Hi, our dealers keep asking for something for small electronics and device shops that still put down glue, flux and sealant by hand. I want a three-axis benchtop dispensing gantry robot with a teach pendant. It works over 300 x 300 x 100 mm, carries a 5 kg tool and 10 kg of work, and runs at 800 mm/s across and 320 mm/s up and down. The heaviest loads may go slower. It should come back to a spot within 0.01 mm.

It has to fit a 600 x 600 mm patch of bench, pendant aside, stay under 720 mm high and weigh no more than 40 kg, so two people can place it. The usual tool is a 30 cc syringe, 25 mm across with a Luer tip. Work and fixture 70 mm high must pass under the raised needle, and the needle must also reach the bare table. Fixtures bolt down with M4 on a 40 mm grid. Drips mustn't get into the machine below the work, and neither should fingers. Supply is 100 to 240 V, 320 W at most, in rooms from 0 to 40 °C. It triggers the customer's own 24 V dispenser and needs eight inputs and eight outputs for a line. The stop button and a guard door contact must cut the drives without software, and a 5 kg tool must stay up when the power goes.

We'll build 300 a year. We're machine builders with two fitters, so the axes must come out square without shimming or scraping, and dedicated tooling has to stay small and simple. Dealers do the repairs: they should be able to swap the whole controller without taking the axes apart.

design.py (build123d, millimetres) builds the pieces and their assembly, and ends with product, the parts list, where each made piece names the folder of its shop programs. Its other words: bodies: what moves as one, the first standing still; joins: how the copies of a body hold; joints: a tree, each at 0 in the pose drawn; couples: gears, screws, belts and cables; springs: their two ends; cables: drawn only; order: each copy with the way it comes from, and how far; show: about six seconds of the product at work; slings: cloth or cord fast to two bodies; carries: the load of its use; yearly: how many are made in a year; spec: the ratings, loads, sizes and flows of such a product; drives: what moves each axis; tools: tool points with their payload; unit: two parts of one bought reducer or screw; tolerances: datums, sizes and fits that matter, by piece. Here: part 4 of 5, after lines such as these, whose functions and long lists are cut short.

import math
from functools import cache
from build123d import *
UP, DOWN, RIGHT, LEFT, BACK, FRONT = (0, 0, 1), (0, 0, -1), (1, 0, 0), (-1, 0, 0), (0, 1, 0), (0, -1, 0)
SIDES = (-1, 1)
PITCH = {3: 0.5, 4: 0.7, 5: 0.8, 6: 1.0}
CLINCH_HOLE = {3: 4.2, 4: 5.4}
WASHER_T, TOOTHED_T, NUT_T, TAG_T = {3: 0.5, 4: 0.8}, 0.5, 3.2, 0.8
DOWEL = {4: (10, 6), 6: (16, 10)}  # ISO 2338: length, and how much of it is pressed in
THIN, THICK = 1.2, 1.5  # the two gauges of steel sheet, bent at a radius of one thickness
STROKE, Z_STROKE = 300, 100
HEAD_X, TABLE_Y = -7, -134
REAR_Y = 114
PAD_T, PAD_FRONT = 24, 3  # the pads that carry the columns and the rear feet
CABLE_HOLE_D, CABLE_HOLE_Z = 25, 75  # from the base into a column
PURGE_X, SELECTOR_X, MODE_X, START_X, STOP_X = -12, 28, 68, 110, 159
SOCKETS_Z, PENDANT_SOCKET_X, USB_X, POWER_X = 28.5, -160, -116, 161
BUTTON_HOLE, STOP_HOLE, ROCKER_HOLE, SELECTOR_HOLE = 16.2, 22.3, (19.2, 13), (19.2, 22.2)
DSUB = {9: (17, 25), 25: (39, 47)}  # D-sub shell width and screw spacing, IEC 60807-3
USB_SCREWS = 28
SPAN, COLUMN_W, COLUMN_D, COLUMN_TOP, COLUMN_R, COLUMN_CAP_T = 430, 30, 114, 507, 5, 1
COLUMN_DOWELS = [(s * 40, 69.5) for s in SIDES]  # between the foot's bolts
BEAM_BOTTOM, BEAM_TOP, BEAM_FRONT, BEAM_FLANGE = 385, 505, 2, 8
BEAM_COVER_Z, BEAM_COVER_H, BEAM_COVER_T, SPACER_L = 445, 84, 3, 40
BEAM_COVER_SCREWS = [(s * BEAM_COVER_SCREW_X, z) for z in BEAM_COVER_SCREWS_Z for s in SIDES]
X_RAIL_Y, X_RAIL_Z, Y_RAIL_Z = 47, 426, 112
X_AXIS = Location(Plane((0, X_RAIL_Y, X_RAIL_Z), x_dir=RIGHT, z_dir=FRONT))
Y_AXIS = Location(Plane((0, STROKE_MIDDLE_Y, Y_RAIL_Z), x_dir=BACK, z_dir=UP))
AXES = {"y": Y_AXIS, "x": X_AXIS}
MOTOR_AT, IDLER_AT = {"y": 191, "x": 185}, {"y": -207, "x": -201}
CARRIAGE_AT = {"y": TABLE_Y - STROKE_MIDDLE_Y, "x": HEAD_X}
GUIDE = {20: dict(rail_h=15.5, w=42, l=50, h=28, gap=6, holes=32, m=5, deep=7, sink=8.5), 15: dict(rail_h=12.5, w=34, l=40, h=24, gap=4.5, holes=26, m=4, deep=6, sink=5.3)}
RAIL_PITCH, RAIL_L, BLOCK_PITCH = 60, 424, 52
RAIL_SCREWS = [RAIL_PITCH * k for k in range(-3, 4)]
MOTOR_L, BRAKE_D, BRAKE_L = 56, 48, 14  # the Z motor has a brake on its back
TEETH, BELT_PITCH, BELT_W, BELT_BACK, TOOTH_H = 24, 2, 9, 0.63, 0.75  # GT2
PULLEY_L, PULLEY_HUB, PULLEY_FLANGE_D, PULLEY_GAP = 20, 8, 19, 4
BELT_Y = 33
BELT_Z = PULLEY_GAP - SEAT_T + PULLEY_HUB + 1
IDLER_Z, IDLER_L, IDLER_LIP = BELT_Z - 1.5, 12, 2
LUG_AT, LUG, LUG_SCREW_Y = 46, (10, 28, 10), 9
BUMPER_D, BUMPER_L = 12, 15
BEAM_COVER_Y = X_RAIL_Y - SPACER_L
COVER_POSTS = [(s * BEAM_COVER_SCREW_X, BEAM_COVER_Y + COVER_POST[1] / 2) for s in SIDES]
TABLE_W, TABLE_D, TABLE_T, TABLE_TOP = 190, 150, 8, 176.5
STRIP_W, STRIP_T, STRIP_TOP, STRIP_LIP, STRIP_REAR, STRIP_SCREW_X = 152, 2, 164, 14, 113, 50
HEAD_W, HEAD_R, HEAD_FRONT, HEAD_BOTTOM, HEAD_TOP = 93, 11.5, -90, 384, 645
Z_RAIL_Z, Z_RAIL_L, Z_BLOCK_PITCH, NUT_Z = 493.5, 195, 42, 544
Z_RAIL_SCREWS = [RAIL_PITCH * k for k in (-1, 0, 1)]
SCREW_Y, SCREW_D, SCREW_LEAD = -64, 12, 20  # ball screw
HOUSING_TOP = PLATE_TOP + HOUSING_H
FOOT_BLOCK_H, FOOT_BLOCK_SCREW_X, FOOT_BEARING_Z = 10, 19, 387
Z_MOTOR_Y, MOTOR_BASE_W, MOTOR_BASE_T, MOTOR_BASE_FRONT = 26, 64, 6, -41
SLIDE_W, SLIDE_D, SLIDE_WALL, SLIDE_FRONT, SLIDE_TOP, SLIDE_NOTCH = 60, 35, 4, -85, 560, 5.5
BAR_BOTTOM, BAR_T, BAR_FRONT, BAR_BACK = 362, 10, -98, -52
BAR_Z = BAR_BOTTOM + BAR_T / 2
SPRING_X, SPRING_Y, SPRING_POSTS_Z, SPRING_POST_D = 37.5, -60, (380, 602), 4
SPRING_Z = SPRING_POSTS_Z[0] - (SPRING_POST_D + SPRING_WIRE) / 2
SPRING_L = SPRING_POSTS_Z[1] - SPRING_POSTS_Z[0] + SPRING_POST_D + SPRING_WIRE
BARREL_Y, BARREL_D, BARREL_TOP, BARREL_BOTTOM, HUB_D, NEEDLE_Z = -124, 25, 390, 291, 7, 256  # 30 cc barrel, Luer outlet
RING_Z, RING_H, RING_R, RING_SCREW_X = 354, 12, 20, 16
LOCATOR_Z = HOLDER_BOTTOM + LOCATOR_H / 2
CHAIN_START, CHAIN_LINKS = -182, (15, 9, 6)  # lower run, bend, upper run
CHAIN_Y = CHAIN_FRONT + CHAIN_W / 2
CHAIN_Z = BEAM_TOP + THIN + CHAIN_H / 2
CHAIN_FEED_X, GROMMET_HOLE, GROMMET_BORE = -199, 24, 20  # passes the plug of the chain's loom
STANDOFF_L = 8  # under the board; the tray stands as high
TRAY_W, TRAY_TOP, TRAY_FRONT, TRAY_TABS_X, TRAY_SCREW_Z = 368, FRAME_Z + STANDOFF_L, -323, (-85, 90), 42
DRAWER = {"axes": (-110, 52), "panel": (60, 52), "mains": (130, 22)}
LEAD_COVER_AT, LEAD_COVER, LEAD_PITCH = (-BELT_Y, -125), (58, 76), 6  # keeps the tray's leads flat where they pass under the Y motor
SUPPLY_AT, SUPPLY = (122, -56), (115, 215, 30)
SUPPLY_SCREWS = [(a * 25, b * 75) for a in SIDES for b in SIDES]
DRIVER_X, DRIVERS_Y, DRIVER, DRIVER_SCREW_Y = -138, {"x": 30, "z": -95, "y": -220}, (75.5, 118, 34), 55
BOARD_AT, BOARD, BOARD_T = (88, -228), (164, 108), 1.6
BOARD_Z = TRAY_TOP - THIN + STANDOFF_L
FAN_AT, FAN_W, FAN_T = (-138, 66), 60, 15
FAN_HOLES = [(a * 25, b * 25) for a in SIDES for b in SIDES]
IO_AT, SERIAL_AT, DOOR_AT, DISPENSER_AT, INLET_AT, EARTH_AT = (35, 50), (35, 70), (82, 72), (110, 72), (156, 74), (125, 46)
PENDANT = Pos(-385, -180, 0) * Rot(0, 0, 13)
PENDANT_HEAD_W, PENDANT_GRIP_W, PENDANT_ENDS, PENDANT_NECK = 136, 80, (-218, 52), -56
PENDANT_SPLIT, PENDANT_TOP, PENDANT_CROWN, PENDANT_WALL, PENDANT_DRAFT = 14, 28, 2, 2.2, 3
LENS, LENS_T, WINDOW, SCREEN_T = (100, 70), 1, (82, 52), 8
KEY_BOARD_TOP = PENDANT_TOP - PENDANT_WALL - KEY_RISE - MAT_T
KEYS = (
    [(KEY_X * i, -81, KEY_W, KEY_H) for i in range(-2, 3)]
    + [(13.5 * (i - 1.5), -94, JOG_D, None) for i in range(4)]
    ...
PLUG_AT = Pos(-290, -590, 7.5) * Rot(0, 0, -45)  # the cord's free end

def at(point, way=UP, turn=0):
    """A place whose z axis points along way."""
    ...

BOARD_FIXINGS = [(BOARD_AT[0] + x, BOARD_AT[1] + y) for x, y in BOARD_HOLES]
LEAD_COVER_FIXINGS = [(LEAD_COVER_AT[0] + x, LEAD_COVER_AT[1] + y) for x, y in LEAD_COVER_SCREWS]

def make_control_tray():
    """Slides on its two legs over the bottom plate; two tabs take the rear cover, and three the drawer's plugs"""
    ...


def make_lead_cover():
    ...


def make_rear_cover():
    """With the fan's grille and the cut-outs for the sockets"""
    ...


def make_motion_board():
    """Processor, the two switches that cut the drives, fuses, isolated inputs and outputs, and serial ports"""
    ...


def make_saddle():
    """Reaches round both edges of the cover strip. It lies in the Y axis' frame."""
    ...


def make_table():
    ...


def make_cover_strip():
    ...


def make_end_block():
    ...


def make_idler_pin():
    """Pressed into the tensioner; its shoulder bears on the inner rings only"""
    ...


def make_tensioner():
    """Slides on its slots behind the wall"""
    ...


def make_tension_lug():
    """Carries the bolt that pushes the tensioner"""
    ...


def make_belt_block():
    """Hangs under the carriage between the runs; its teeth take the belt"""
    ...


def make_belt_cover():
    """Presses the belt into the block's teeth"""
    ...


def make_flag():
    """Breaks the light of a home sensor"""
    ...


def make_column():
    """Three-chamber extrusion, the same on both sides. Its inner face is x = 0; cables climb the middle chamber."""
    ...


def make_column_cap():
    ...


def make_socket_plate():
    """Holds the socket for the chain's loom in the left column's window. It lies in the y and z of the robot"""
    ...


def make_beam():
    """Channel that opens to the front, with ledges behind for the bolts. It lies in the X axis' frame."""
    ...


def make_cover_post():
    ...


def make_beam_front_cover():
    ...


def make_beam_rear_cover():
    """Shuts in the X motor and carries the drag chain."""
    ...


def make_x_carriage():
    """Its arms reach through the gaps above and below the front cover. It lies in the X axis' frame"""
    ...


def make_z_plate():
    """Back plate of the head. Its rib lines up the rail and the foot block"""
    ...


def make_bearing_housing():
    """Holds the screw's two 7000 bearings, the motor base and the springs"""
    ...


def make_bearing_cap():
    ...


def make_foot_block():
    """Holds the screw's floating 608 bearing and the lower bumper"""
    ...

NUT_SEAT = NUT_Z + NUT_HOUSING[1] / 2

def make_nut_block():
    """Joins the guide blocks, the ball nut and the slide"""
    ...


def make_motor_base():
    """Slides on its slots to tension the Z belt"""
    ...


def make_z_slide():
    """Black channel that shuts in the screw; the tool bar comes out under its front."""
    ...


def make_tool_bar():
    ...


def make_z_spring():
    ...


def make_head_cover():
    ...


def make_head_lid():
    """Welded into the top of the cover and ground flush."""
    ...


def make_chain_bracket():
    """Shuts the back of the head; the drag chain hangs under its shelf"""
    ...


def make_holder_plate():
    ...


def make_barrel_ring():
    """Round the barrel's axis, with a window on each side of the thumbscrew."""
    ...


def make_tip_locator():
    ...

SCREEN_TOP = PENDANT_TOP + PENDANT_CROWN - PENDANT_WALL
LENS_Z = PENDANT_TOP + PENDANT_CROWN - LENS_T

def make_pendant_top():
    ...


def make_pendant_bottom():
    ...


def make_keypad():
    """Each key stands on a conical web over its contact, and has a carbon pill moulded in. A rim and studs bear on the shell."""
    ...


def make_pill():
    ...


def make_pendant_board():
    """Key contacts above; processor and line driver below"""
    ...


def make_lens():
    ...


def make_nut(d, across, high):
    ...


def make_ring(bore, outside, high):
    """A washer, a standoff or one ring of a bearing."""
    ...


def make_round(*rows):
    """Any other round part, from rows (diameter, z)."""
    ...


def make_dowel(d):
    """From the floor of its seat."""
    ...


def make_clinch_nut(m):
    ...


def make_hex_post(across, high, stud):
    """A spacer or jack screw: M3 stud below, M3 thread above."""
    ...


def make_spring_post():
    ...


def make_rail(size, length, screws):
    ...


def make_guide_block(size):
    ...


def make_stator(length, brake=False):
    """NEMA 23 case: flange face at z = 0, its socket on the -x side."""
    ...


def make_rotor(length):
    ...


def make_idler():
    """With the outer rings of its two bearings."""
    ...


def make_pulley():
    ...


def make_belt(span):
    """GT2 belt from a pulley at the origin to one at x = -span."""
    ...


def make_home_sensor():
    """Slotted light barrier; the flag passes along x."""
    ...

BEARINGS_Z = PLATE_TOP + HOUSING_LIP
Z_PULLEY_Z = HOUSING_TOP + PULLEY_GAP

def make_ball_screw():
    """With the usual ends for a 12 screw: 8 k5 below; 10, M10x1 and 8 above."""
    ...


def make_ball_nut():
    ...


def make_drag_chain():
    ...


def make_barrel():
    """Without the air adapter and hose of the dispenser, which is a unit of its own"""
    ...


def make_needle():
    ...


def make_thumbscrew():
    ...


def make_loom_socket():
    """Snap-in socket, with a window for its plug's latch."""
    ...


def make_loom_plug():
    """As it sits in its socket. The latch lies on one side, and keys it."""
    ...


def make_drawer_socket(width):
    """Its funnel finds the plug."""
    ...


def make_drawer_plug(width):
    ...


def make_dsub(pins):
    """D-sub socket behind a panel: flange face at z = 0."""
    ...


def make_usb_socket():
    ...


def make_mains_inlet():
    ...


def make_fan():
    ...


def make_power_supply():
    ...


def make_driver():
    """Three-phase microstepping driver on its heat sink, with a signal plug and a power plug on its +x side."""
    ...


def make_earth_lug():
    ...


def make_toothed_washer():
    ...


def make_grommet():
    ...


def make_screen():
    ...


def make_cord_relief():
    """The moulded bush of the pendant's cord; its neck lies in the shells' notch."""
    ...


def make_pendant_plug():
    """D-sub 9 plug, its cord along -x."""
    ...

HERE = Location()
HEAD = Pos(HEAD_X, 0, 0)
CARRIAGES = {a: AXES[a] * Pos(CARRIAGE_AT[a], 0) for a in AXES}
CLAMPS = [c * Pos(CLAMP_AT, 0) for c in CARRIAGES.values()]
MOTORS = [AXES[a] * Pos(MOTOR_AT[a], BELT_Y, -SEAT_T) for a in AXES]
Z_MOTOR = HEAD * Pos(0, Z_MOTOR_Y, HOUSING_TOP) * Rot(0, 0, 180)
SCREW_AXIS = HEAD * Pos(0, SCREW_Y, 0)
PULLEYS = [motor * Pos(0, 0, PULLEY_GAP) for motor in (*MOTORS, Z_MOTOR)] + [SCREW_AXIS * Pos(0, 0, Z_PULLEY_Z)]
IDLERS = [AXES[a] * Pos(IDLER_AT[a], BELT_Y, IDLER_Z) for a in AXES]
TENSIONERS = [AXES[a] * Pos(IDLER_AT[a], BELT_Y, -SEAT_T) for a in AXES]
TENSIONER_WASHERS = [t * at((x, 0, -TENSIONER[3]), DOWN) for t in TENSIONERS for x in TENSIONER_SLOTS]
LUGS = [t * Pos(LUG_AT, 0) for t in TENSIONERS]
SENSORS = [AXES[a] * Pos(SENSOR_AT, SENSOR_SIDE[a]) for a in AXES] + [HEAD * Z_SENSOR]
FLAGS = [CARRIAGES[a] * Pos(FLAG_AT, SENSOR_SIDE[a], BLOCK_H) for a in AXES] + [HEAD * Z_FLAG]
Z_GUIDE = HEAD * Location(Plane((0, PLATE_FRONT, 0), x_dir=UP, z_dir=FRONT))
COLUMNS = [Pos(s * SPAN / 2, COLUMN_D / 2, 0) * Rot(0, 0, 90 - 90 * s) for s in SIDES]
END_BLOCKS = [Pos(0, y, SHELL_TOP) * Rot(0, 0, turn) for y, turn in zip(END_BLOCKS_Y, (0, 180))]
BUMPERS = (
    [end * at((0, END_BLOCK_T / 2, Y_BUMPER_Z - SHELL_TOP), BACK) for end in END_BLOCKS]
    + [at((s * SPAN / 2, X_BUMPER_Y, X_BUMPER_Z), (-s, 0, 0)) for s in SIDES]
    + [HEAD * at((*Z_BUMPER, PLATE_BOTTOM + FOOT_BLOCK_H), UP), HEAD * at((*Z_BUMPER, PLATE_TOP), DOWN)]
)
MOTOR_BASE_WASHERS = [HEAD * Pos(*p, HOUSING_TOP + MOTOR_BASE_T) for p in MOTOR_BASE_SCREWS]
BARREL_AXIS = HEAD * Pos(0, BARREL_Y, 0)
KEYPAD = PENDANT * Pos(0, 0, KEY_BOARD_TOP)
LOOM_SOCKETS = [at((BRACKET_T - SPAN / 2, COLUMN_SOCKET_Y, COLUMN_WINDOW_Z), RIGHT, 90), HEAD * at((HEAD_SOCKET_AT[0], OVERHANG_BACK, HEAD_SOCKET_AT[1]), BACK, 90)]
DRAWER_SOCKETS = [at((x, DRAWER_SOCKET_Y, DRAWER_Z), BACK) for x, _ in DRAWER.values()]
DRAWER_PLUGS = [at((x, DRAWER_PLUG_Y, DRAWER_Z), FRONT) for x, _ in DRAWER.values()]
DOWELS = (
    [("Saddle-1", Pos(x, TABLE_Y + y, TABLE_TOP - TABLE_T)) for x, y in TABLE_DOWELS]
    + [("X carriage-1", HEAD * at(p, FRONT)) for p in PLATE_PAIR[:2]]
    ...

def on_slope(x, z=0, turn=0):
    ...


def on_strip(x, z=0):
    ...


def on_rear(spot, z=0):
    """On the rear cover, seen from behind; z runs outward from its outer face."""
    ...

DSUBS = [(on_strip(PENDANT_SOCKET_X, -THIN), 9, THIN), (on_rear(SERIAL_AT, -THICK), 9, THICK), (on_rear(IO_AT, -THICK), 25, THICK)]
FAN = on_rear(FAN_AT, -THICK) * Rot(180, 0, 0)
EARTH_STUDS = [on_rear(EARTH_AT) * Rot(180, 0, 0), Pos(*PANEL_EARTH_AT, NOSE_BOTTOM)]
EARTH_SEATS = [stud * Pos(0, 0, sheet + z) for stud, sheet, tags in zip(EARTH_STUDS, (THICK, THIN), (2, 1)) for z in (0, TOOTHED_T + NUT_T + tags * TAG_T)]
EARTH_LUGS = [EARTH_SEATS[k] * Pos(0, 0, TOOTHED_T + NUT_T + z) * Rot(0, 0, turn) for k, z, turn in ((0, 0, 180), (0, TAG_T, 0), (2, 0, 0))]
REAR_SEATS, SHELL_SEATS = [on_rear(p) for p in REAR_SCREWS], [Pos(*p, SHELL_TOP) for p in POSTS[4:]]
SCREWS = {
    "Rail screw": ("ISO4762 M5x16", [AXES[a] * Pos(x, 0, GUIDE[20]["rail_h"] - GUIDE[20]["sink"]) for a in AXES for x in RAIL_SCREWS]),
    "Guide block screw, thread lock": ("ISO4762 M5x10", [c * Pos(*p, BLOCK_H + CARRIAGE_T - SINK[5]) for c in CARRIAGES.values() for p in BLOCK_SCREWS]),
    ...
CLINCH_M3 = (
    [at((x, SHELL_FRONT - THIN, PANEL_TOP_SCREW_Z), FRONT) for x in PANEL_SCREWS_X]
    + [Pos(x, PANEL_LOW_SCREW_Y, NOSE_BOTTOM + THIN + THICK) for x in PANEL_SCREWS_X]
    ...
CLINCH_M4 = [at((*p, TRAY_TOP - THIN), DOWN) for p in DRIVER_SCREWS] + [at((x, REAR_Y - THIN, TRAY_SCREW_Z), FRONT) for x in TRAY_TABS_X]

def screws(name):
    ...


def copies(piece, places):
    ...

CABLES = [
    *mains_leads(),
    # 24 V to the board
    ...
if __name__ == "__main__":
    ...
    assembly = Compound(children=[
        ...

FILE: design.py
        on_slope(STOP_X) * make_ring(STOP_HOLE, 44, 1),  # Stop ring-1
        on_slope(STOP_X, -THIN - 4) * make_nut(22, 26, 4),  # Stop nut-1
        *copies(make_nut(16, 19, 3), [on_slope(x, -THIN - 3) for x in (PURGE_X, START_X)]),  # Panel nut
        *copies(make_dsub(9), [place for place, _, _ in DSUBS[:2]]),  # D-sub 9 socket
        DSUBS[2][0] * make_dsub(25),  # D-sub 25 socket-1
        *copies(make_hex_post(4.7, 5, 5), [place * Pos(s * DSUB[pins][1] / 2, 0, t) for place, pins, t in DSUBS for s in SIDES]),  # Jack screw
        on_strip(USB_X, -THIN) * make_usb_socket(),  # USB socket-1
        HERE * make_control_tray(),  # Control tray-1
        Pos(0, REAR_Y, 0) * make_rear_cover(),  # Rear cover-1
        Pos(*SUPPLY_AT, TRAY_TOP) * make_power_supply(),  # Power supply-1
        *copies(make_driver(), [Pos(DRIVER_X, y, TRAY_TOP) for y in DRIVERS_Y.values()]),  # Motor driver
        Pos(*BOARD_AT, BOARD_Z) * make_motion_board(),  # Motion board-1
        *copies(make_ring(3, CLINCH_HOLE[3], STANDOFF_L), [Pos(*p, TRAY_TOP - THIN) for p in BOARD_FIXINGS + LEAD_COVER_FIXINGS]),  # Standoff
        Pos(*LEAD_COVER_AT, BOARD_Z) * make_lead_cover(),  # Lead cover-1
        *copies(make_drawer_socket(DRAWER["axes"][1]), DRAWER_SOCKETS[:2]),  # Drawer socket
        *copies(make_drawer_plug(DRAWER["axes"][1]), DRAWER_PLUGS[:2]),  # Drawer plug
        DRAWER_SOCKETS[2] * make_drawer_socket(DRAWER["mains"][1]),  # Mains drawer socket-1
        DRAWER_PLUGS[2] * make_drawer_plug(DRAWER["mains"][1]),  # Mains drawer plug-1
        FAN * make_fan(),  # Fan-1
        on_rear(INLET_AT) * make_mains_inlet(),  # Mains inlet-1
        on_rear(DOOR_AT) * make_round((0, -12), (16, -12), (16, 0), (19, 0), (19, 2.5), (12, 2.5), (12, -6), (0, -6)),  # Round socket-1
        on_rear(DOOR_AT, -THICK - 3) * make_nut(16, 19, 3),  # Socket nut-1
        on_rear(DISPENSER_AT) * make_round((0, -12), (12, -12), (12, 0), (15, 0), (15, 2.5), (8, 2.5), (8, -5), (0, -5)),  # Dispenser socket-1
        on_rear(DISPENSER_AT, -THICK - 3) * make_nut(12, 15, 3),  # Dispenser nut-1
        on_rear(DOOR_AT) * make_round((0, -5), (12, -5), (12, 2.5), (14.5, 2.5), (14.5, 13), (12, 15), (0, 15)),  # Shorting plug-1
        *copies(make_round((0, 0), (4, 0), (4, 11.5), (3.1, 12), (0, 12)), EARTH_STUDS),  # Earth stud
        *copies(make_toothed_washer(), EARTH_SEATS + REAR_SEATS + SHELL_SEATS),  # Toothed washer
        *copies(make_earth_lug(), EARTH_LUGS),  # Earth lug
        *copies(make_nut(4, 7, NUT_T), [lug * at((LUG[0] / 2, 0, -LUG[2] / 2), RIGHT) for lug in LUGS] + [FAN * Pos(*p, FAN_T) for p in FAN_HOLES] + [seat * Pos(0, 0, TOOTHED_T) for seat in EARTH_SEATS]),  # Nut
        *copies(make_rail(20, RAIL_L, RAIL_SCREWS), list(AXES.values())),  # Rail
        *copies(make_guide_block(20), [c * Pos(s * BLOCK_PITCH / 2, 0) for c in CARRIAGES.values() for s in SIDES]),  # Guide block
        *copies(make_stator(MOTOR_L), MOTORS),  # Motor stator
        *copies(make_rotor(MOTOR_L), MOTORS),  # Motor rotor
        *copies(make_pulley(), PULLEYS),  # Pulley
        Y_AXIS * Pos(MOTOR_AT["y"], BELT_Y, BELT_Z) * make_belt(MOTOR_AT["y"] - IDLER_AT["y"]),  # Y belt-1
        X_AXIS * Pos(MOTOR_AT["x"], BELT_Y, BELT_Z) * make_belt(MOTOR_AT["x"] - IDLER_AT["x"]),  # X belt-1
        *copies(make_idler(), IDLERS),  # Idler
        *copies(make_ring(5, 6.9, IDLER_L - IDLER_LIP), [idler * Pos(0, 0, IDLER_LIP) for idler in IDLERS]),  # Idler bearing inner
        *copies(make_idler_pin(), TENSIONERS),  # Idler pin
        *copies(make_ring(3.2, 7, WASHER_T[3]), [idler * Pos(0, 0, IDLER_L) for idler in IDLERS]),  # Idler washer
        *copies(make_tensioner(), TENSIONERS),  # Tensioner
        *copies(make_tension_lug(), LUGS),  # Tension lug
        *copies(make_ring(4.3, 9, WASHER_T[4]), TENSIONER_WASHERS + MOTOR_BASE_WASHERS),  # Washer
        *copies(make_belt_block(), CLAMPS),  # Belt block
        *copies(make_belt_cover(), CLAMPS),  # Belt cover
        *copies(make_home_sensor(), SENSORS),  # Home sensor
        *copies(make_flag(), FLAGS),  # Flag
        *copies(make_round((0, -6), (4, -6), (4, 0), (BUMPER_D, 0), (BUMPER_D, BUMPER_L - 1), (BUMPER_D - 2, BUMPER_L), (0, BUMPER_L)), BUMPERS),  # Bumper
        CARRIAGES["y"] * make_saddle(),  # Saddle-1
        Pos(0, TABLE_Y, TABLE_TOP - TABLE_T) * make_table(),  # Table-1
        Pos(0, 0, STRIP_TOP) * make_cover_strip(),  # Cover strip-1
        *copies(make_end_block(), END_BLOCKS),  # End block
        at((PAD_T - SPAN / 2, COLUMN_D / 2, CABLE_HOLE_Z), RIGHT) * make_round((23, 1 - PAD_T), (CABLE_HOLE_D, 1 - PAD_T), (CABLE_HOLE_D, 0), (29, 0), (29, 1.5), (23, 1.5)),  # Column grommet-1
        *copies(make_column(), COLUMNS),  # Column
        *copies(make_dowel(6), [at((s * (SPAN / 2 - DOWEL[6][1]), COLUMN_D / 2 + y, z), (s, 0, 0)) for s in SIDES for y, z in COLUMN_DOWELS]),  # Column dowel
        *copies(make_dowel(4), [mouth * Pos(0, 0, -DOWEL[4][1]) for _, mouth in DOWELS]),  # Dowel
        *copies(make_column_cap(), [c * Pos(0, 0, COLUMN_TOP) for c in COLUMNS]),  # Column cap
        X_AXIS * make_beam(),  # Beam-1
        Pos(0, BEAM_COVER_Y, BEAM_COVER_Z) * make_beam_front_cover(),  # Beam front cover-1
        HERE * make_beam_rear_cover(),  # Beam rear cover-1
        *copies(make_hex_post(5.5, SPACER_L, 6), [at((x, X_RAIL_Y, z), FRONT) for x, z in BEAM_COVER_SCREWS[2:]]),  # Cover spacer
        *copies(make_cover_post(), [Pos(*p, BEAM_BOTTOM + BEAM_FLANGE) for p in COVER_POSTS]),  # Cover post
        CARRIAGES["x"] * make_x_carriage(),  # X carriage-1
        Pos(CHAIN_START, CHAIN_Y, CHAIN_Z) * make_drag_chain(),  # Drag chain-1
        Pos(CHAIN_FEED_X, CHAIN_Y, BEAM_TOP + THIN) * make_grommet(),  # Beam grommet-1
        at((-SPAN / 2, 0, 0), RIGHT) * make_socket_plate(),  # Socket plate-1
        *copies(make_loom_socket(), LOOM_SOCKETS),  # Loom socket
        *copies(make_loom_plug(), LOOM_SOCKETS),  # Loom plug
        HEAD * make_z_plate(),  # Z plate-1
        Z_GUIDE * Pos(Z_RAIL_Z, 0) * make_rail(15, Z_RAIL_L, Z_RAIL_SCREWS),  # Z rail-1
        *copies(make_guide_block(15), [Z_GUIDE * Pos(NUT_Z + s * Z_BLOCK_PITCH / 2, 0) for s in SIDES]),  # Z guide block
        HEAD * make_nut_block(),  # Nut block-1
        SCREW_AXIS * make_ball_screw(),  # Ball screw-1
        SCREW_AXIS * Pos(0, 0, NUT_SEAT) * make_ball_nut(),  # Ball nut-1
        HEAD * make_bearing_housing(),  # Bearing housing-1
        SCREW_AXIS * Pos(0, 0, HOUSING_TOP) * make_bearing_cap(),  # Bearing cap-1
        *copies(make_ring(10, 15.1, 8), [SCREW_AXIS * Pos(0, 0, BEARINGS_Z + z) for z in (0, 8)]),  # Screw bearing inner
        *copies(make_ring(15.5, 26, 8), [SCREW_AXIS * Pos(0, 0, BEARINGS_Z + z) for z in (0, 8)]),  # Screw bearing outer
        SCREW_AXIS * Pos(0, 0, BEARINGS_Z + 16.5) * make_nut(10, 16, 5),  # Lock nut, thread lock-1
        SCREW_AXIS * Pos(0, 0, BEARINGS_Z + 16) * make_ring(10.1, 14.5, 0.5),  # Lock nut shim-1
        HEAD * make_foot_block(),  # Foot block-1
        SCREW_AXIS * Pos(0, 0, FOOT_BEARING_Z) * make_ring(8, 12.5, 7),  # Foot bearing inner-1
        SCREW_AXIS * Pos(0, 0, FOOT_BEARING_Z) * make_ring(12.9, 22, 7),  # Foot bearing outer-1
        HEAD * Pos(0, 0, HOUSING_TOP) * make_motor_base(),  # Motor base-1
        Z_MOTOR * make_stator(MOTOR_L, True),  # Z motor stator-1
        Z_MOTOR * make_rotor(MOTOR_L),  # Z motor rotor-1
        HEAD * Pos(0, Z_MOTOR_Y, Z_PULLEY_Z + PULLEY_HUB + 1) * Rot(0, 0, 90) * make_belt(Z_MOTOR_Y - SCREW_Y),  # Z belt-1
        HEAD * make_z_slide(),  # Z slide-1
        HEAD * Pos(0, 0, BAR_Z) * make_tool_bar(),  # Tool bar-1
        *copies(make_spring_post(), [HEAD * at((s * SLIDE_W / 2, SPRING_Y, z), (s, 0, 0)) for z in SPRING_POSTS_Z for s in SIDES]),  # Spring post
        *copies(make_z_spring(), [HEAD * Pos(s * SPRING_X, SPRING_Y, SPRING_Z) * Rot(0, 0, 90) for s in SIDES]),  # Z spring
        HEAD * make_head_cover(),  # Head cover-1
        HEAD * Pos(0, 0, HEAD_TOP) * make_head_lid(),  # Head lid-1
        HEAD * make_chain_bracket(),  # Chain bracket-1
        HEAD * make_holder_plate(),  # Holder plate-1
        BARREL_AXIS * Pos(0, 0, RING_Z) * make_barrel_ring(),  # Barrel ring-1
        BARREL_AXIS * Pos(0, 0, LOCATOR_Z) * make_tip_locator(),  # Tip locator-1
        BARREL_AXIS * make_barrel(),  # Barrel-1
        BARREL_AXIS * make_needle(),  # Needle-1
        BARREL_AXIS * at((0, -BARREL_D / 2 - 10, RING_Z), FRONT) * make_thumbscrew(),  # Thumbscrew-1
        PENDANT * make_pendant_top(),  # Pendant top-1
        PENDANT * make_pendant_bottom(),  # Pendant bottom-1
        KEYPAD * make_keypad(),  # Keypad-1
        *copies(make_pill(), [KEYPAD * Pos(*key[:2]) for key in KEYS]),  # Contact pill
        PENDANT * Pos(0, 0, KEY_BOARD_TOP - BOARD_T) * make_pendant_board(),  # Pendant board-1
        PENDANT * Pos(0, 0, SCREEN_TOP - SCREEN_T) * make_screen(),  # Screen-1
        PENDANT * Pos(0, 0, LENS_Z) * make_lens(),  # Lens-1
        PENDANT * at((0, PENDANT_ENDS[0], PENDANT_SPLIT), FRONT) * make_cord_relief(),  # Cord bush-1
        PLUG_AT * make_pendant_plug(),  # Pendant plug-1
        *copies(make_clinch_nut(3), CLINCH_M3),  # Clinch nut M3
        *copies(make_clinch_nut(4), CLINCH_M4),  # Clinch nut M4
        *screws("Rail screw"),  # Rail screw
        *screws("Guide block screw, thread lock"),  # Guide block screw, thread lock
        *screws("Motor screw"),  # Motor screw
        *screws("Pulley set screw, thread lock"),  # Pulley set screw, thread lock
        *screws("Idler screw, thread lock"),  # Idler screw, thread lock
        *screws("Tensioner screw"),  # Tensioner screw
        *screws("Lug screw"),  # Lug screw
        *screws("Tension bolt"),  # Tension bolt
        *screws("Belt cover screw, thread lock"),  # Belt cover screw, thread lock
        *screws("Belt block screw"),  # Belt block screw
        *screws("Sensor screw"),  # Sensor screw
        *screws("Flag screw, thread lock"),  # Flag screw, thread lock
        *screws("Shell screw"),  # Shell screw
        *screws("Side screw"),  # Side screw
        *screws("End block screw"),  # End block screw
        *screws("Strip screw"),  # Strip screw
        *screws("Table screw"),  # Table screw
        *screws("Corner cap screw"),  # Corner cap screw
        *screws("Panel screw"),  # Panel screw
        *screws("USB screw"),  # USB screw
        *screws("Foot screw"),  # Foot screw
        *screws("Bottom screw"),  # Bottom screw
        *screws("Hatch screw"),  # Hatch screw
        *screws("Rear screw"),  # Rear screw
        *screws("Supply screw"),  # Supply screw
        *screws("Driver screw"),  # Driver screw
        *screws("Board screw"),  # Board screw
        *screws("Lead cover screw"),  # Lead cover screw
        *screws("Drawer socket screw"),  # Drawer socket screw
        *screws("Drawer plug screw"),  # Drawer plug screw
        *screws("Fan screw"),  # Fan screw
        *screws("Inlet screw"),  # Inlet screw
        *screws("Column bolt"),  # Column bolt
        *screws("Beam bolt"),  # Beam bolt
        *screws("Column cap screw"),  # Column cap screw
        *screws("Front cover screw"),  # Front cover screw
        *screws("Cover post screw"),  # Cover post screw
        *screws("Socket plate screw"),  # Socket plate screw
        *screws("Beam cover screw"),  # Beam cover screw
        *screws("Chain screw"),  # Chain screw
        *screws("Z plate screw"),  # Z plate screw
        *screws("Z rail screw"),  # Z rail screw
        *screws("Nut block screw, thread lock"),  # Nut block screw, thread lock
        *screws("Ball nut screw"),  # Ball nut screw
        *screws("Foot block screw"),  # Foot block screw
        *screws("Housing screw"),  # Housing screw
        *screws("Bearing cap screw"),  # Bearing cap screw
        *screws("Motor base screw"),  # Motor base screw
        *screws("Bracket screw, thread lock"),  # Bracket screw, thread lock
        *screws("Slide screw"),  # Slide screw
        *screws("Tool bar screw"),  # Tool bar screw
        *screws("Head cover screw"),  # Head cover screw
        *screws("Holder screw"),  # Holder screw
        *screws("Ring screw"),  # Ring screw
        *screws("Tip set screw"),  # Tip set screw
        *screws("Screen screw"),  # Screen screw
        *screws("Pendant screw"),  # Pendant screw
    ])


# ---------------------------------------------------------------- product


def numbered(name, first, last=None):
    return [f"{name}-{k}" for k in range(first, (last or first) + 1)]


def every(name):
    return numbered(name, 1, len(SCREWS[name][1]))


def share(name, k, of=2):
    """The k-th of equal shares of a set of screws: those of the Y, the X or the Z axis."""
    each = len(SCREWS[name][1]) // of
    return numbered(name, (k - 1) * each + 1, k * each)


def made(material, finish, *names):
    return {name: {"folder": name.lower().replace(" ", "_"), "material": material, "finish": finish} for name in names}


def unit(what, material, finish, grams=None, threads=(), **more):
    return {"bought": what, "material": material, "finish": finish, **({"grams": grams} if grams else {}), **({"threads": list(threads)} if threads else {}), **more}


def thread(d, start, end, pitch=None, male=False):
    return {"male": male, "d": d, "pitch": pitch or PITCH[d], "from": list(start), "to": list(end)}


def block_threads(size):
    guide = GUIDE[size]
    return [thread(guide["m"], (0, s * guide["holes"] / 2, guide["h"]), (0, s * guide["holes"] / 2, guide["h"] - guide["deep"])) for s in SIDES]


def dsub_threads(pins):
    return [thread(3, (s * DSUB[pins][1] / 2, 0, 0), (s * DSUB[pins][1] / 2, 0, -4)) for s in SIDES]


def put(names, way=None, travel=40):
    names = [names] if isinstance(names, str) else names
    return {"put": names, "from": list(way), "travel": travel} if way else {"put": names}


def group(name, *steps):
    return {"group": name, "steps": list(steps)}


def along(place, way):
    return tuple(round(v, 6) for v in (place * Pos(*way)).position - place.position)


def spot(place, *point):
    return [round(v, 3) for v in (place * Pos(*point)).position]


def pulley_steps(k):
    return [put(f"Pulley-{k}", along(PULLEYS[k - 1], UP)), *[put(f"Pulley set screw, thread lock-{2 * k - n}", along(PULLEYS[k - 1], way), 15) for n, way in ((1, RIGHT), (0, BACK))]]


def rail_screws(names, way, blocks):
    """The guide blocks are run to where they stand between the holes."""
    return {**put(names, way), "aside": blocks}


def belt_axis_steps(k, axis):
    """The drive of the Y (1) or X (2) axis, built on its wall."""
    out, behind, ahead, aside = (along(AXES[axis], way) for way in (UP, DOWN, RIGHT, FRONT))
    return [
        put([f"Rail-{k}", *numbered("Guide block", 2 * k - 1, 2 * k)], out, 70),
        rail_screws(share("Rail screw", k), out, {f"Guide block-{2 * k - (s < 0)}": [v * (s * (RAIL_PITCH - BLOCK_PITCH) / 2 - CARRIAGE_AT[axis]) for v in ahead] for s in SIDES}),
        put(f"Home sensor-{k}", out, 70),
        put(share("Sensor screw", k, 3), out, 70),
        group(f"{axis} motor", put([f"Motor stator-{k}", f"Motor rotor-{k}"]), *pulley_steps(k)),
        put(f"@{axis} motor", behind, 120),
        put(share("Motor screw", k, 3), behind, 100),
        group(f"{axis} tensioner", put(f"Tensioner-{k}"), put(f"Idler pin-{k}", out)),
        put(f"@{axis} tensioner", behind, 120),
        put(numbered("Washer", 2 * k - 1, 2 * k), behind),
        put(share("Tensioner screw", k), behind),
        group(f"{axis} lug", put(f"Tension lug-{k}"), put(f"Nut-{k}", ahead), put(f"Tension bolt-{k}", ahead)),
        put(f"@{axis} lug", behind, 100),
        put(share("Lug screw", k), behind),
        put([f"Idler-{k}", f"Idler bearing inner-{k}"], out, 70),
        put(f"Idler washer-{k}", out),
        put(f"Idler screw, thread lock-{k}", out),
        group(f"{axis} belt", put(f"Belt block-{k}"), put(f"{axis.upper()} belt-1", behind), put(f"Belt cover-{k}", aside), put(share("Belt cover screw, thread lock", k), aside)),
        put(f"@{axis} belt", out, 70),
    ]


def carriage_steps(k, axis, carriage):
    out, behind = along(AXES[axis], UP), along(AXES[axis], DOWN)
    return [
        group(f"{axis} carriage", put(carriage), put(numbered("Dowel", 2 * k - 1, 2 * k), out), put(f"Flag-{k}", behind), put(share("Flag screw, thread lock", k, 3), behind)),
        put(f"@{axis} carriage", out, 80),
        put(share("Guide block screw, thread lock", k) + share("Belt block screw", k), out),
    ]


SLOPE_OUT, SLOPE_IN = along(on_slope(0), UP), along(on_slope(0), DOWN)
WHITE, SILVER, BLACK = "#f2f3f6 paint", "#c2c3ca anodised aluminium", "black plastic"
GUIDEWAY, Z_GUIDEWAY = "profile rail guideway, size 20, two preloaded blocks", "profile rail guideway, size 15, two preloaded blocks"
STEPPER = "three-phase hybrid stepper motor NEMA 23, 56 long, 0.9 N m, 5.6 A"
Z_STEPPER = f"{STEPPER}, with spring-applied brake 0.6 N m, 24 V 0.3 A"
IDLER = "toothed idler pulley GT2, 24 teeth, 9 mm belt, on two ball bearings 685, bore 5"
BALL_SCREW = "ball screw 12 x 20 with flanged nut, ends machined"
PURGE, START = "push button 16 mm, round, amber, 24 V 3 A", "push button 16 mm, oblong, green, 24 V 3 A"
MODE, POWER = "rocker switch, one pole, red, gold contacts, 24 V 0.1 A", "rocker switch, two poles, red, 250 V 10 A"
STOP = "emergency stop button 22 mm, latching, with break contact, 24 V 3 A"
BRIGHT_SCREWS = ("Front cover screw", "Strip screw", "Head cover screw", "USB screw", "Column cap screw", "Side screw", "Cover post screw")
TURN_Y, TURN_Z = 360 / (TEETH * BELT_PITCH), 360 / SCREW_LEAD  # degrees a millimetre
BELT_FORCE = round(0.9 * 1000 * math.tau / (TEETH * BELT_PITCH))
SCREW_FORCE = round(0.9 * 1000 * math.tau / SCREW_LEAD * 0.9)

product = {
    "name": "Three-axis benchtop dispensing gantry robot",
    "yearly": 300,
    "pieces": {
        **made("aluminium A356", "aluminium", "Base frame"),  # the foundry hardens it to T6 before it is milled; that step isn't listed
        **made("steel DC01", WHITE, "Base shell", "Bulkhead", "Front panel", "Rear cover", "Head cover", "Head lid", "Chain bracket"),
        **made("mild steel S235", WHITE, "Kerb"),
        **made("steel DC01", "#b9bac0 paint", "Beam rear cover"),
        **made("galvanised steel DX51D", "zinc steel", "Bottom plate", "Tray catch", "Service hatch", "Control tray", "Lead cover", "Socket plate", "Flag"),
        **made("aluminium 5052-H32", WHITE, "Cover strip"),
        **made("aluminium 5052-H32", SILVER, "Column cap"),
        **made("aluminium 6063-T6", SILVER, "Column", "Beam", "Saddle"),
        **made("aluminium 6063-T6", "#8b8f9c anodised aluminium", "Beam front cover"),
        **made("aluminium 6063-T6", "black anodised aluminium", "Z slide"),
        **made("aluminium 6061-T6", WHITE, "End block"),
        **made("aluminium 6061-T6", "black anodised aluminium", "X carriage", "Z plate"),
        **made("aluminium 6061-T6", SILVER, "Table", "Cover post", "Tensioner", "Tension lug", "Belt block", "Belt cover", "Bearing housing", "Bearing cap", "Foot block"),
        **made("aluminium 6061-T6", SILVER, "Nut block", "Motor base", "Tool bar", "Holder plate", "Barrel ring", "Tip locator"),
        **made("stainless steel 303", "stainless steel", "Idler pin"),
        **made("spring steel", "zinc steel", "Z spring"),
        **made("ABS", "#85878f plastic", "Corner cap left", "Corner cap right"),
        **made("ABS", "#d8d6d3 plastic", "Pendant top"),
        **made("ABS", "#23204a plastic", "Pendant bottom"),
        **made("silicone", "black rubber", "Keypad"),
        **made("acrylic", "#10209a plastic", "Lens"),  # tinted and transparent
        **made("FR4", "green", "Motion board", "Pendant board"),
        "Foot": unit("rubber foot 26 x 22 with steel washer", "rubber", "black rubber"),
        "Purge button": unit(PURGE, "PA6", BLACK, threads=[thread(16, (0, 0, 0), (0, 0, -12), 1, True)]),
        "Purge lens": unit(PURGE, "PC", "#ff8a1e plastic"),
        "Program selector": unit("push-wheel switch, two BCD digits, snap-in, 24 V 0.1 A", "PA6", BLACK),
        "Mode switch": unit(MODE, "PA6", BLACK),
        "Mode rocker": unit(MODE, "PC", "#c3202a plastic"),
        "Power switch": unit(POWER, "PA6", BLACK),
        "Power rocker": unit(POWER, "PC", "#c3202a plastic"),
        "Rocker boot": unit("insulating boot for the terminals of a rocker switch", "rubber", "black rubber"),
        "Start button": unit(START, "PA6", BLACK, threads=[thread(16, (0, 0, 0), (0, 0, -12), 1, True)]),
        "Start lens": unit(START, "PC", "#12a05a plastic"),
        "Stop button": unit(STOP, "PA6", BLACK, threads=[thread(22, (0, 0, 1), (0, 0, -14), 1, True)]),
        "Stop mushroom": unit(STOP, "PC", "#e0242c plastic"),
        "Stop ring": unit("yellow ring 44 for a 22 mm stop button", "PC", "#f2cc1c plastic"),
        "Stop nut": unit("panel nut M22x1", "brass", "nickel", threads=[thread(22, (0, 0, 0), (0, 0, 4), 1)]),
        "Panel nut": unit("panel nut M16x1", "brass", "nickel", threads=[thread(16, (0, 0, 0), (0, 0, 3), 1)]),
        "D-sub 9 socket": unit("D-sub socket, 9 pins, with threaded flange", "PBT-GF30", "#2f5fb5 plastic", threads=dsub_threads(9)),
        "D-sub 25 socket": unit("D-sub socket, 25 pins, with threaded flange", "PBT-GF30", "#2f5fb5 plastic", threads=dsub_threads(25)),
        "Jack screw": unit("D-sub jack screw M3", "brass", "nickel", threads=[thread(3, (0, 0, 0), (0, 0, -5), male=True)]),
        "USB socket": unit("USB A panel socket with lead", "PBT-GF30", BLACK, threads=[thread(3, (s * USB_SCREWS / 2, 0, 0), (s * USB_SCREWS / 2, 0, -6)) for s in SIDES]),
        "Power supply": unit("enclosed power supply 100-240 V to 24 V 13.4 A 320 W", "aluminium", "aluminium", 900, [thread(4, (*p, 0), (*p, 6)) for p in SUPPLY_SCREWS]),
        "Motor driver": unit("three-phase microstepping driver 18-50 V 8 A with heat sink", "aluminium", "black paint", 280),
        "Standoff": {"bought": f"STANDOFF M3x{STANDOFF_L}"},
        "Fan": unit("fan 60 x 15, 24 V 2 W", "PBT-GF30", BLACK, 35),
        "Mains inlet": unit("IEC C14 mains inlet with T5A fuse and filter, 250 V 6 A", "PA6-GF30 V0", BLACK, 45),
        "Round socket": unit("M12 panel socket, four pins, 24 V 4 A", "zinc", "nickel", 10, [thread(16, (0, 0, 0), (0, 0, -12), 1.5, True), thread(12, (0, 0, 2.5), (0, 0, -6), 1)]),
        "Socket nut": unit("panel nut M16x1.5", "brass", "nickel", threads=[thread(16, (0, 0, 0), (0, 0, 3), 1.5)]),
        "Dispenser socket": unit("M8 panel socket, three pins, 24 V 3 A", "zinc", "nickel", 6, [thread(12, (0, 0, 0), (0, 0, -12), 1, True)]),
        "Dispenser nut": unit("panel nut M12x1", "brass", "nickel", threads=[thread(12, (0, 0, 0), (0, 0, 3), 1)]),
        "Drawer socket": unit("blind-mate drawer socket, 24 ways, 9 A, with floating insert", "PBT-GF30 V0", BLACK),
        "Drawer plug": unit("blind-mate drawer plug, 24 ways, 9 A", "PBT-GF30 V0", BLACK),
        "Mains drawer socket": unit("blind-mate drawer socket, 4 ways and leading earth, 250 V 10 A, with floating insert", "PBT-GF30 V0", BLACK),
        "Mains drawer plug": unit("blind-mate drawer plug, 4 ways and leading earth, 250 V 10 A, touch-proof", "PBT-GF30 V0", BLACK),
        "Loom socket": unit("snap-in panel socket, 8 ways, pitch 3, 8.5 A", "PA6 V0", BLACK),
        "Loom plug": unit("latching plug, 8 ways, pitch 3, 8.5 A", "PA6 V0", BLACK),

        "Shorting plug": unit("M12 shorting plug, in place of an enclosure's door contact", "PA6", BLACK, threads=[thread(12, (0, 0, 2.5), (0, 0, -5), 1, True)]),
        "Earth stud": {"bought": "STUD M4x12"},
        "Earth lug": unit("ring terminal M4 for the earth wires", "copper", "tin"),
        "Toothed washer": unit("toothed lock washer DIN 6797 A, M4", "steel", "zinc steel"),
        "Nut": {"bought": "ISO4032 M4"},
        "Rail": unit(GUIDEWAY, "steel", "steel", 880),
        "Guide block": unit(GUIDEWAY, "steel", "steel", 150, block_threads(20)),
        "Motor stator": unit(STEPPER, "steel", "black paint", 520),
        "Motor rotor": unit(STEPPER, "steel", "steel", 200),
        "Pulley": unit("timing pulley GT2, 24 teeth, 9 mm belt, bore 8", "aluminium", "aluminium", threads=[thread(4, (x * 9.5, y * 9.5, PULLEY_HUB / 2), (x * 3.5, y * 3.5, PULLEY_HUB / 2)) for x, y, _ in (RIGHT, BACK)]),
        **{f"{a.upper()} belt": unit(f"timing belt GT2, 9 mm wide, {2 * (MOTOR_AT[a] - IDLER_AT[a]) + TEETH * BELT_PITCH} long, glass cord", "rubber", "black rubber") for a in AXES},
        "Z belt": unit(f"timing belt GT2, 9 mm wide, {2 * (Z_MOTOR_Y - SCREW_Y) + TEETH * BELT_PITCH} long, glass cord", "rubber", "black rubber"),
        "Idler": unit(IDLER, "aluminium", "aluminium"),
        "Idler bearing inner": unit(IDLER, "steel", "steel"),
        "Dowel": {"bought": f"ISO2338 4x{DOWEL[4][0]}"},
        "Column dowel": {"bought": f"ISO2338 6x{DOWEL[6][0]}"},
        "Idler washer": {"bought": "ISO7089 M3"},
        "Washer": {"bought": "ISO7089 M4"},
        "Home sensor": unit("home switch, slotted optical sensor, 5 mm gap, 24 V 15 mA", "PBT-GF30", BLACK),
        "Bumper": unit("polyurethane buffer 12 x 15, 90 Shore A, with M4 stud", "TPU", "black rubber", threads=[thread(4, (0, 0, 0), (0, 0, -6), male=True)]),
        "Cover spacer": unit("hexagon spacer M3x40, male and female", "brass", "nickel", threads=[thread(3, (0, 0, 0), (0, 0, -6), male=True), thread(3, (0, 0, SPACER_L), (0, 0, SPACER_L - 8))]),
        "Drag chain": unit("drag chain 46 x 18, pitch 20, radius 57, 30 links", "PA6", BLACK, flexible=True),
        "Beam grommet": unit("cable grommet 20 for a 24 hole in 1.2 sheet", "rubber", "black rubber"),
        "Column grommet": unit("sleeve grommet 23 for a 25 hole", "rubber", "black rubber"),
        "Z rail": unit(Z_GUIDEWAY, "steel", "steel", 240),
        "Z guide block": unit(Z_GUIDEWAY, "steel", "steel", 90, block_threads(15)),
        "Ball screw": unit(BALL_SCREW, "steel", "steel", 190, [thread(10, (0, 0, BEARINGS_Z + 15), (0, 0, Z_PULLEY_Z), 1, True)]),
        "Ball nut": unit(BALL_SCREW, "steel", "steel", 130),
        "Screw bearing inner": unit("angular contact ball bearing 7000, 10 x 26 x 8", "steel", "steel"),
        "Screw bearing outer": unit("angular contact ball bearing 7000, 10 x 26 x 8", "steel", "steel"),
        "Lock nut, thread lock": {"bought": "ISO4035 M10x1"},
        "Lock nut shim": unit("shim ring 10 x 14.5 x 0.5", "steel", "steel"),
        "Foot bearing inner": {"bought": "BEARING 608"},
        "Foot bearing outer": {"bought": "BEARING 608"},
        "Z motor stator": unit(Z_STEPPER, "steel", "black paint", 650),
        "Z motor rotor": unit(Z_STEPPER, "steel", "steel", 200),
        "Spring post": unit("spring post M4", "stainless steel", "stainless steel", threads=[thread(4, (0, 0, 0), (0, 0, -5), male=True)]),
        "Barrel": unit("syringe barrel 30 cc, Luer outlet", "PP", "#e4e4ea plastic"),  # translucent
        "Needle": unit("tapered dispensing tip, Luer", "PP", "#f0606a plastic"),
        "Thumbscrew": unit("knurled thumbscrew M4x10", "stainless steel", "stainless steel", threads=[thread(4, (0, 0, 0), (0, 0, -10), male=True)]),
        "Contact pill": unit("conductive carbon pill 5 x 0.5, under 100 ohm", "silicone", "black rubber"),
        "Screen": unit("graphic LCD module 240 x 160, blue, 5 V 60 mA", "glass", "#060a60 plastic", 70),
        "Cord bush": unit("moulded strain relief of the pendant's cord", "TPE", "#ddd8c8 rubber"),
        "Pendant plug": unit("moulded D-sub plug, 9 pins", "PVC", "#ddd8c8 plastic"),
        "Clinch nut M3": {"bought": "CLINCH M3"},
        "Clinch nut M4": {"bought": "CLINCH M4"},
        **{name: {"bought": size, **({"finish": "zinc steel"} if name in BRIGHT_SCREWS else {})} for name, (size, _) in SCREWS.items()},
    },
    "bodies": {
        "frame": [],
        "table": ["Saddle-1", "Table-1", "Belt block-1", "Belt cover-1", "Flag-1", *numbered("Dowel", 1, 2), *numbered("Guide block", 1, 2), *every("Table screw"), *share("Flag screw, thread lock", 1, 3)]
        + [copy for name in ("Guide block screw, thread lock", "Belt block screw", "Belt cover screw, thread lock") for copy in share(name, 1)],
        "head": ["X carriage-1", "Belt block-2", "Belt cover-2", "Flag-2", *numbered("Guide block", 3, 4), *share("Flag screw, thread lock", 2, 3)]
        + [copy for name in ("Guide block screw, thread lock", "Belt block screw", "Belt cover screw, thread lock") for copy in share(name, 2)]
        + ["Z plate-1", "Z rail-1", "Bearing housing-1", "Bearing cap-1", "Foot block-1", "Foot bearing outer-1", "Motor base-1", "Z motor stator-1", "Z belt-1", "Home sensor-3"]
        + ["Head cover-1", "Head lid-1", "Chain bracket-1", "Loom socket-2", "Loom plug-2", *numbered("Dowel", 3, 4), *numbered("Dowel", 9, 10), *numbered("Screw bearing outer", 1, 2), *numbered("Bumper", 5, 6), *numbered("Spring post", 3, 4)]
        + [*numbered("Z spring", 1, 2), *numbered("Washer", 5, 8), *numbered("Clinch nut M3", 11, 12), *share("Chain screw", 2), *share("Motor screw", 3, 3), *share("Sensor screw", 3, 3)]
        + [copy for name in ("Z plate screw", "Z rail screw", "Foot block screw", "Housing screw", "Bearing cap screw", "Motor base screw", "Bracket screw, thread lock", "Head cover screw") for copy in every(name)],
        "slide": ["Z slide-1", "Nut block-1", "Ball nut-1", "Tool bar-1", "Flag-3", "Holder plate-1", "Barrel ring-1", "Tip locator-1", "Barrel-1", "Needle-1", "Thumbscrew-1"]
        + [*numbered("Z guide block", 1, 2), *numbered("Dowel", 11, 12), *numbered("Spring post", 1, 2), *share("Flag screw, thread lock", 3, 3)]
        + [copy for name in ("Nut block screw, thread lock", "Ball nut screw", "Slide screw", "Tool bar screw", "Holder screw", "Ring screw", "Tip set screw") for copy in every(name)],
        **{f"{a} rotor": [f"Motor rotor-{k}", f"Pulley-{k}", *share("Pulley set screw, thread lock", k, 4)] for k, a in enumerate(AXES, 1)},
        **{f"{a} idler": [f"Idler-{k}"] for k, a in enumerate(AXES, 1)},
        "z rotor": ["Z motor rotor-1", "Pulley-3", *share("Pulley set screw, thread lock", 3, 4)],
        "z screw": ["Ball screw-1", "Pulley-4", "Lock nut, thread lock-1", "Lock nut shim-1", "Foot bearing inner-1", *numbered("Screw bearing inner", 1, 2), *share("Pulley set screw, thread lock", 4, 4)],
    },
    "joins": [
        ["Bulkhead-1", "Base shell-1", "weld"],  # TIG, ground flush before the powder
        ["Head lid-1", "Head cover-1", "weld"],  # likewise
        *[[copy, "Base shell-1", "weld"] for copy in numbered("Kerb", 1, 2)],  # short stitches on the inner side
        *[[copy, "Bottom plate-1", "weld"] for copy in numbered("Tray catch", 1, 2)],  # spot welds
        *[[f"Clinch nut M3-{k}", sheet, "press"] for k, sheet in enumerate(["Front panel-1"] * 3 + ["Bulkhead-1"] * 3 + ["Rear cover-1"] * 2 + ["Beam rear cover-1"] * 2 + ["Chain bracket-1"] * 2 + ["Bottom plate-1"] * 2 + ["Bulkhead-1"] * 6 + ["Control tray-1"] * 6 + ["Bottom plate-1"] * 2, 1)],
        *[[copy, "Control tray-1", "press"] for copy in numbered("Clinch nut M4", 1, 8) + numbered("Standoff", 1, 8)],
        ["Earth stud-1", "Rear cover-1", "press"],
        ["Earth stud-2", "Front panel-1", "press"],
        ["Rocker boot-1", "Power switch-1", "press"],  # stretched on by hand
        ["Column grommet-1", "Base frame-1", "press"],  # pushed in by hand
        *[[copy, "Front panel-1", "snap"] for copy in ("Program selector-1", "Mode switch-1", "Power switch-1")],
        *[[f"Idler pin-{k}", f"Tensioner-{k}", "press"] for k in (1, 2)],
        *[[f"Dowel-{k}", seat, "press"] for k, (seat, _) in enumerate(DOWELS, 1)],
        *[[copy, "Base frame-1", "press"] for copy in numbered("Column dowel", 1, 4)],
        *[[f"Loom socket-{k}", sheet, "snap"] for k, sheet in enumerate(("Socket plate-1", "Chain bracket-1"), 1)],
        *[[f"Loom plug-{k}", f"Loom socket-{k}", "snap"] for k in (1, 2)],
        *[["Keypad-1", copy, "overmould"] for copy in numbered("Contact pill", 1, len(KEYS))],
        ["Foot bearing inner-1", "Ball screw-1", "press"],
        ["Needle-1", "Barrel-1", "press"],  # a Luer lock: a taper, drawn tight by half a turn of its collar's thread
        ["Lens-1", "Pendant top-1", "glue"],
    ],
    "joints": [
        {"name": "y", "type": "slide", "on": "frame", "moves": "table", "at": spot(CARRIAGES["y"], 0, 0, 10), "axis": BACK, "range": [-STROKE / 2 - CARRIAGE_AT["y"], STROKE / 2 - CARRIAGE_AT["y"]]},
        {"name": "x", "type": "slide", "on": "frame", "moves": "head", "at": spot(CARRIAGES["x"], 0, 0, 10), "axis": RIGHT, "range": [-STROKE / 2 - HEAD_X, STROKE / 2 - HEAD_X]},
        {"name": "z", "type": "slide", "on": "head", "moves": "slide", "at": spot(Z_GUIDE, NUT_Z, 0, 8), "axis": DOWN, "range": [0, Z_STROKE]},
        *[{"name": f"{a} rotor", "type": "hinge", "on": "frame", "moves": f"{a} rotor", "at": spot(m, 0, 0, -MOTOR_L / 2), "axis": along(m, UP)} for a, m in zip(AXES, MOTORS)],
        *[{"name": f"{a} idler", "type": "hinge", "on": "frame", "moves": f"{a} idler", "at": spot(i, 0, 0, IDLER_L / 2), "axis": along(i, UP)} for a, i in zip(AXES, IDLERS)],
        {"name": "z rotor", "type": "hinge", "on": "head", "moves": "z rotor", "at": spot(Z_MOTOR, 0, 0, -MOTOR_L / 2), "axis": UP},
        {"name": "z screw", "type": "hinge", "on": "head", "moves": "z screw", "at": spot(SCREW_AXIS, 0, 0, BEARINGS_Z + 8), "axis": UP},
    ],
    "couples": [
        *[{"follows": f"{a} rotor", "drive": a, "ratio": TURN_Y, "between": [f"Pulley-{k}", f"Belt block-{k}"], "belt": f"{a.upper()} belt-1"} for k, a in enumerate(AXES, 1)],
        *[{"follows": f"{a} idler", "drive": f"{a} rotor", "between": [f"Idler-{k}", f"Pulley-{k}"], "belt": f"{a.upper()} belt-1"} for k, a in enumerate(AXES, 1)],
        {"follows": "z screw", "drive": "z", "ratio": TURN_Z, "between": ["Ball screw-1", "Ball nut-1"], "unit": True},
        {"follows": "z rotor", "drive": "z screw", "between": ["Pulley-3", "Pulley-4"], "belt": "Z belt-1"},
    ],
    # Peak is the motor's holding torque; rated is the 70% of it that it gives up to half the top speed.
    "drives": [
        *[{"joint": a, "by": [f"Motor stator-{k}", f"Motor rotor-{k}"], "rated": round(0.7 * BELT_FORCE), "peak": BELT_FORCE, "speed": 800} for k, a in enumerate(AXES, 1)],
        {"joint": "z", "by": ["Z motor stator-1", "Z motor rotor-1"], "rated": round(0.7 * SCREW_FORCE), "peak": SCREW_FORCE, "speed": 320, "brake": True},
    ],
    "tools": [{"on": "Tool bar-1", "at": spot(HEAD, 0, BAR_FRONT, BAR_Z), "payload_kg": 5}, {"on": "Table-1", "at": [0, TABLE_Y, TABLE_TOP], "payload_kg": 10}],
    # The springs take the weight of the slide, the holder and a full barrel off the motor. With the power off the brake holds 188 N at the nut; the slide with a 5 kg tool weighs 59.
    "springs": [{"copy": f"Z spring-{k}", "from": ["slide", spot(HEAD, s * SPRING_X, SPRING_Y, SPRING_Z)], "to": ["head", spot(HEAD, s * SPRING_X, SPRING_Y, SPRING_Z + SPRING_L)]} for k, s in enumerate(SIDES, 1)],
    "slings": [["Drag chain-1", "frame", "head"]],
    # Supply rails and what they feed. Whatever leaves the tray for the machine goes through one of the three drawer connectors.
    #   100 to 240 V, 4 A: inlet with fuse and filter -> power rocker, both poles -> power supply; earth: inlet -> stud -> power supply and, by the leading pin, front panel;
    #     toothed washers take it on from the rear cover to the frame and the shell.
    #   24 V, 13.4 A: power supply -> 10 A fuse on the motion board. Fan and home sensors have a 0.5 A fuse of their own.
    #   24 V for the stop loop, fused 0.75 A: stop button -> door socket (a door contact, or the shorting plug) -> relay coil, soft-start switch and Z brake (0.3 A).
    #   24 V for the drives, 3 x 2.5 A: through the soft-start switch and the relay in series; the stop loop opens both, and the processor reads the rail behind each.
    #     It feeds the three drivers (8 A a phase) and, fused 0.5 A, the dispenser socket. Each driver has a power lead and a step and direction lead
    #     from the board, and a three-core cable to its motor (5.6 A): Y in the base, X up the left column, Z on through the drag chain.
    #   24 V, 0.25 A, from an isolating converter on the board: the eight inputs and eight outputs, which have their own ground.
    #   5 V, 1 A, and 3.3 V, 0.3 A, made on the board: processor, panel switches, serial ports, USB socket and pendant.
    #   The home sensors go to inputs of the board, and the brake to its output, along the ways of their motors' cables. There is no encoder.
    "cables": CABLES,
    "order": [
        put("Base frame-1"),
        {"put": ["Column grommet-1"], "path": [[29, 0, 0], [0, 0, -90]]},
        put(numbered("Column dowel", 1, 2), LEFT),
        put(numbered("Column dowel", 3, 4), RIGHT),
        *belt_axis_steps(1, "y"),
        group(
            "panel",
            put("Front panel-1"),
            put(numbered("Clinch nut M3", 1, 3), FRONT, 3),
            put("Earth stud-2", DOWN),
            *[{"put": [copy], "path": [[0, 0, 15], [0, 60, 0]]} for copy in ("Toothed washer-3", "Nut-9", "Earth lug-3", "Toothed washer-4", "Nut-10")],
            put("Stop ring-1", SLOPE_OUT),
            *[put(names, SLOPE_OUT, 60) for names in (["Purge button-1", "Purge lens-1"], "Program selector-1", ["Mode switch-1", "Mode rocker-1"], ["Start button-1", "Start lens-1"], ["Stop button-1", "Stop mushroom-1"])],
            put(["Stop nut-1", *numbered("Panel nut", 1, 2)], SLOPE_IN),
            put(["Power switch-1", "Power rocker-1"], FRONT),
            put(["D-sub 9 socket-1", "USB socket-1", "Rocker boot-1"], BACK, 60),
            put([*numbered("Jack screw", 1, 2), *every("USB screw")], FRONT),
        ),
        group(
            "shell",
            put("Base shell-1"),
            put("Bulkhead-1", FRONT),
            put(numbered("Kerb", 1, 2), UP),
            put(numbered("Clinch nut M3", 15, 20), FRONT),
            put(numbered("Clinch nut M3", 4, 6), UP, 5),
            put("Corner cap left-1", LEFT),
            put("Corner cap right-1", RIGHT),
            put(share("Corner cap screw", 1), RIGHT),
            put(share("Corner cap screw", 2), LEFT),
            put("@panel", FRONT, 80),
            put(share("Panel screw", 1), BACK),
            put(share("Panel screw", 2), DOWN),
            put(["Drawer socket-2", "Mains drawer socket-1"], BACK),
            put(numbered("Drawer socket screw", 3, 6), BACK),
        ),
        {"put": ["@shell"], "path": [[0, -18, 0], [0, 0, 140]]},
        put("Side screw-1", LEFT),
        put("Side screw-2", RIGHT),
        {"put": ["Drawer socket-1"], "path": [[0, 18, 0], [0, 0, -60]]},
        put(numbered("Drawer socket screw", 1, 2), BACK),
        put(numbered("Toothed washer", 9, 10), UP),
        put(every("Shell screw"), UP),
        *carriage_steps(1, "y", "Saddle-1"),
        *[group(f"end block {k}", put(f"End block-{k}"), put(f"Bumper-{k}", way)) for k, way in ((1, BACK), (2, FRONT))],
        put("@end block 1", UP),
        put("@end block 2", UP),
        put(every("End block screw"), UP),
        put("Cover strip-1", UP, 60),
        put(every("Strip screw"), UP),
        put("Table-1", UP),
        put(every("Table screw"), UP),
        group("bottom", put("Bottom plate-1"), put(numbered("Tray catch", 1, 2), UP), put(numbered("Clinch nut M3", 13, 14) + numbered("Clinch nut M3", 27, 28), UP)),
        put("@bottom", DOWN),
        put(every("Bottom screw") + numbered("Foot", 1, 4), DOWN),
        put(every("Foot screw"), DOWN),
        group(
            "beam",
            put("Beam-1"),
            put(numbered("Dowel", 5, 6), LEFT),
            put(numbered("Dowel", 7, 8), RIGHT),
            *belt_axis_steps(2, "x"),
            *carriage_steps(2, "x", "X carriage-1"),
            put(numbered("Cover spacer", 1, 2) + numbered("Cover post", 1, 2), FRONT, 60),
            put(every("Cover post screw"), DOWN),
            put("Beam front cover-1", FRONT),
            put(every("Front cover screw"), FRONT),
        ),
        *[group(f"column {k}", put(f"Column-{k}"), put(f"Bumper-{k + 2}", way)) for k, way in ((1, RIGHT), (2, LEFT))],
        put("@column 1", LEFT),
        put(share("Column bolt", 1), LEFT, 60),
        group("column socket", put("Socket plate-1"), put("Loom socket-1", RIGHT)),
        put("@column socket", RIGHT),
        put(every("Socket plate screw"), RIGHT),
        put("@beam", RIGHT, 500),
        put(share("Beam bolt", 1), LEFT, 60),
        put("@column 2", RIGHT),
        put(share("Column bolt", 2) + share("Beam bolt", 2), RIGHT, 60),
        put(numbered("Column cap", 1, 2), UP),
        put(every("Column cap screw"), UP),
        group(
            "z unit",
            put("Z plate-1"),
            put(numbered("Dowel", 9, 10), UP),
            put(["Z rail-1", *numbered("Z guide block", 1, 2)], FRONT),
            rail_screws(every("Z rail screw"), FRONT, {f"Z guide block-{k}": [0, 0, Z_RAIL_Z - NUT_Z + s * (RAIL_PITCH - Z_BLOCK_PITCH) / 2] for k, s in enumerate(SIDES, 1)}),
            put("Home sensor-3", FRONT),
            put(share("Sensor screw", 3, 3), FRONT),
            group("nut block", put("Nut block-1"), put(numbered("Dowel", 11, 12), FRONT), put("Flag-3", BACK), put(share("Flag screw, thread lock", 3, 3), BACK)),
            put("@nut block", FRONT, 60),
            put(every("Nut block screw, thread lock"), FRONT),
            put(["Ball screw-1", "Ball nut-1"], UP, 260),
            put(every("Ball nut screw"), UP),
            put(["Foot bearing inner-1", "Foot bearing outer-1"], DOWN),
            group("foot block", put("Foot block-1"), put("Bumper-5", UP)),
            put("@foot block", DOWN, 60),
            put(every("Foot block screw"), BACK),
            group("housing", put("Bearing housing-1"), put("Bumper-6", DOWN), put("Spring post-3", LEFT), put("Spring post-4", RIGHT)),
            put("@housing", UP, 80),
            put(every("Housing screw"), UP),
            *[put([f"Screw bearing inner-{k}", f"Screw bearing outer-{k}"], UP, 60) for k in (1, 2)],
            put("Lock nut shim-1", UP),
            put("Lock nut, thread lock-1", UP),
            put("Bearing cap-1", UP),
            put(every("Bearing cap screw"), UP),
            *pulley_steps(4),
            group("z motor", put(["Z motor stator-1", "Z motor rotor-1"]), *pulley_steps(3), put("Motor base-1", UP), put(share("Motor screw", 3, 3), DOWN, 80)),
            put("@z motor", UP, 120),
            put("Z belt-1", UP),
            put(numbered("Washer", 5, 8), UP),
            put(every("Motor base screw"), UP),
        ),
        put("@z unit", FRONT, 200),
        put(every("Z plate screw"), FRONT, 80),
        group("slide", put("Z slide-1"), put("Tool bar-1", DOWN), put(["Spring post-1", *share("Tool bar screw", 1)], LEFT), put(["Spring post-2", *share("Tool bar screw", 2)], RIGHT)),
        put("@slide", FRONT, 60),
        put(every("Slide screw"), FRONT),
        put("Z spring-1", LEFT),
        put("Z spring-2", RIGHT),
        {"put": ["Loom plug-1"], "path": [[14, 0, 0], [0, 70, 0]]},
        group("beam cover", put("Beam rear cover-1"), put(numbered("Clinch nut M3", 9, 10), DOWN), put("Beam grommet-1", UP)),
        put("@beam cover", BACK, 80),
        put(share("Beam cover screw", 1), UP),
        put(share("Beam cover screw", 2), DOWN),
        group("chain bracket", put("Chain bracket-1"), put(numbered("Clinch nut M3", 11, 12), UP), put("Loom socket-2", BACK)),
        put("@chain bracket", BACK, 80),
        put(every("Bracket screw, thread lock"), BACK),
        put("Drag chain-1", BACK, 80),
        put(share("Chain screw", 1), UP),
        put(share("Chain screw", 2), DOWN),
        put("Loom plug-2", BACK, 80),
        group("head cover", put("Head cover-1"), put("Head lid-1", UP)),
        put("@head cover", UP, 280),
        put(share("Head cover screw", 1), LEFT),
        put(share("Head cover screw", 2), RIGHT),
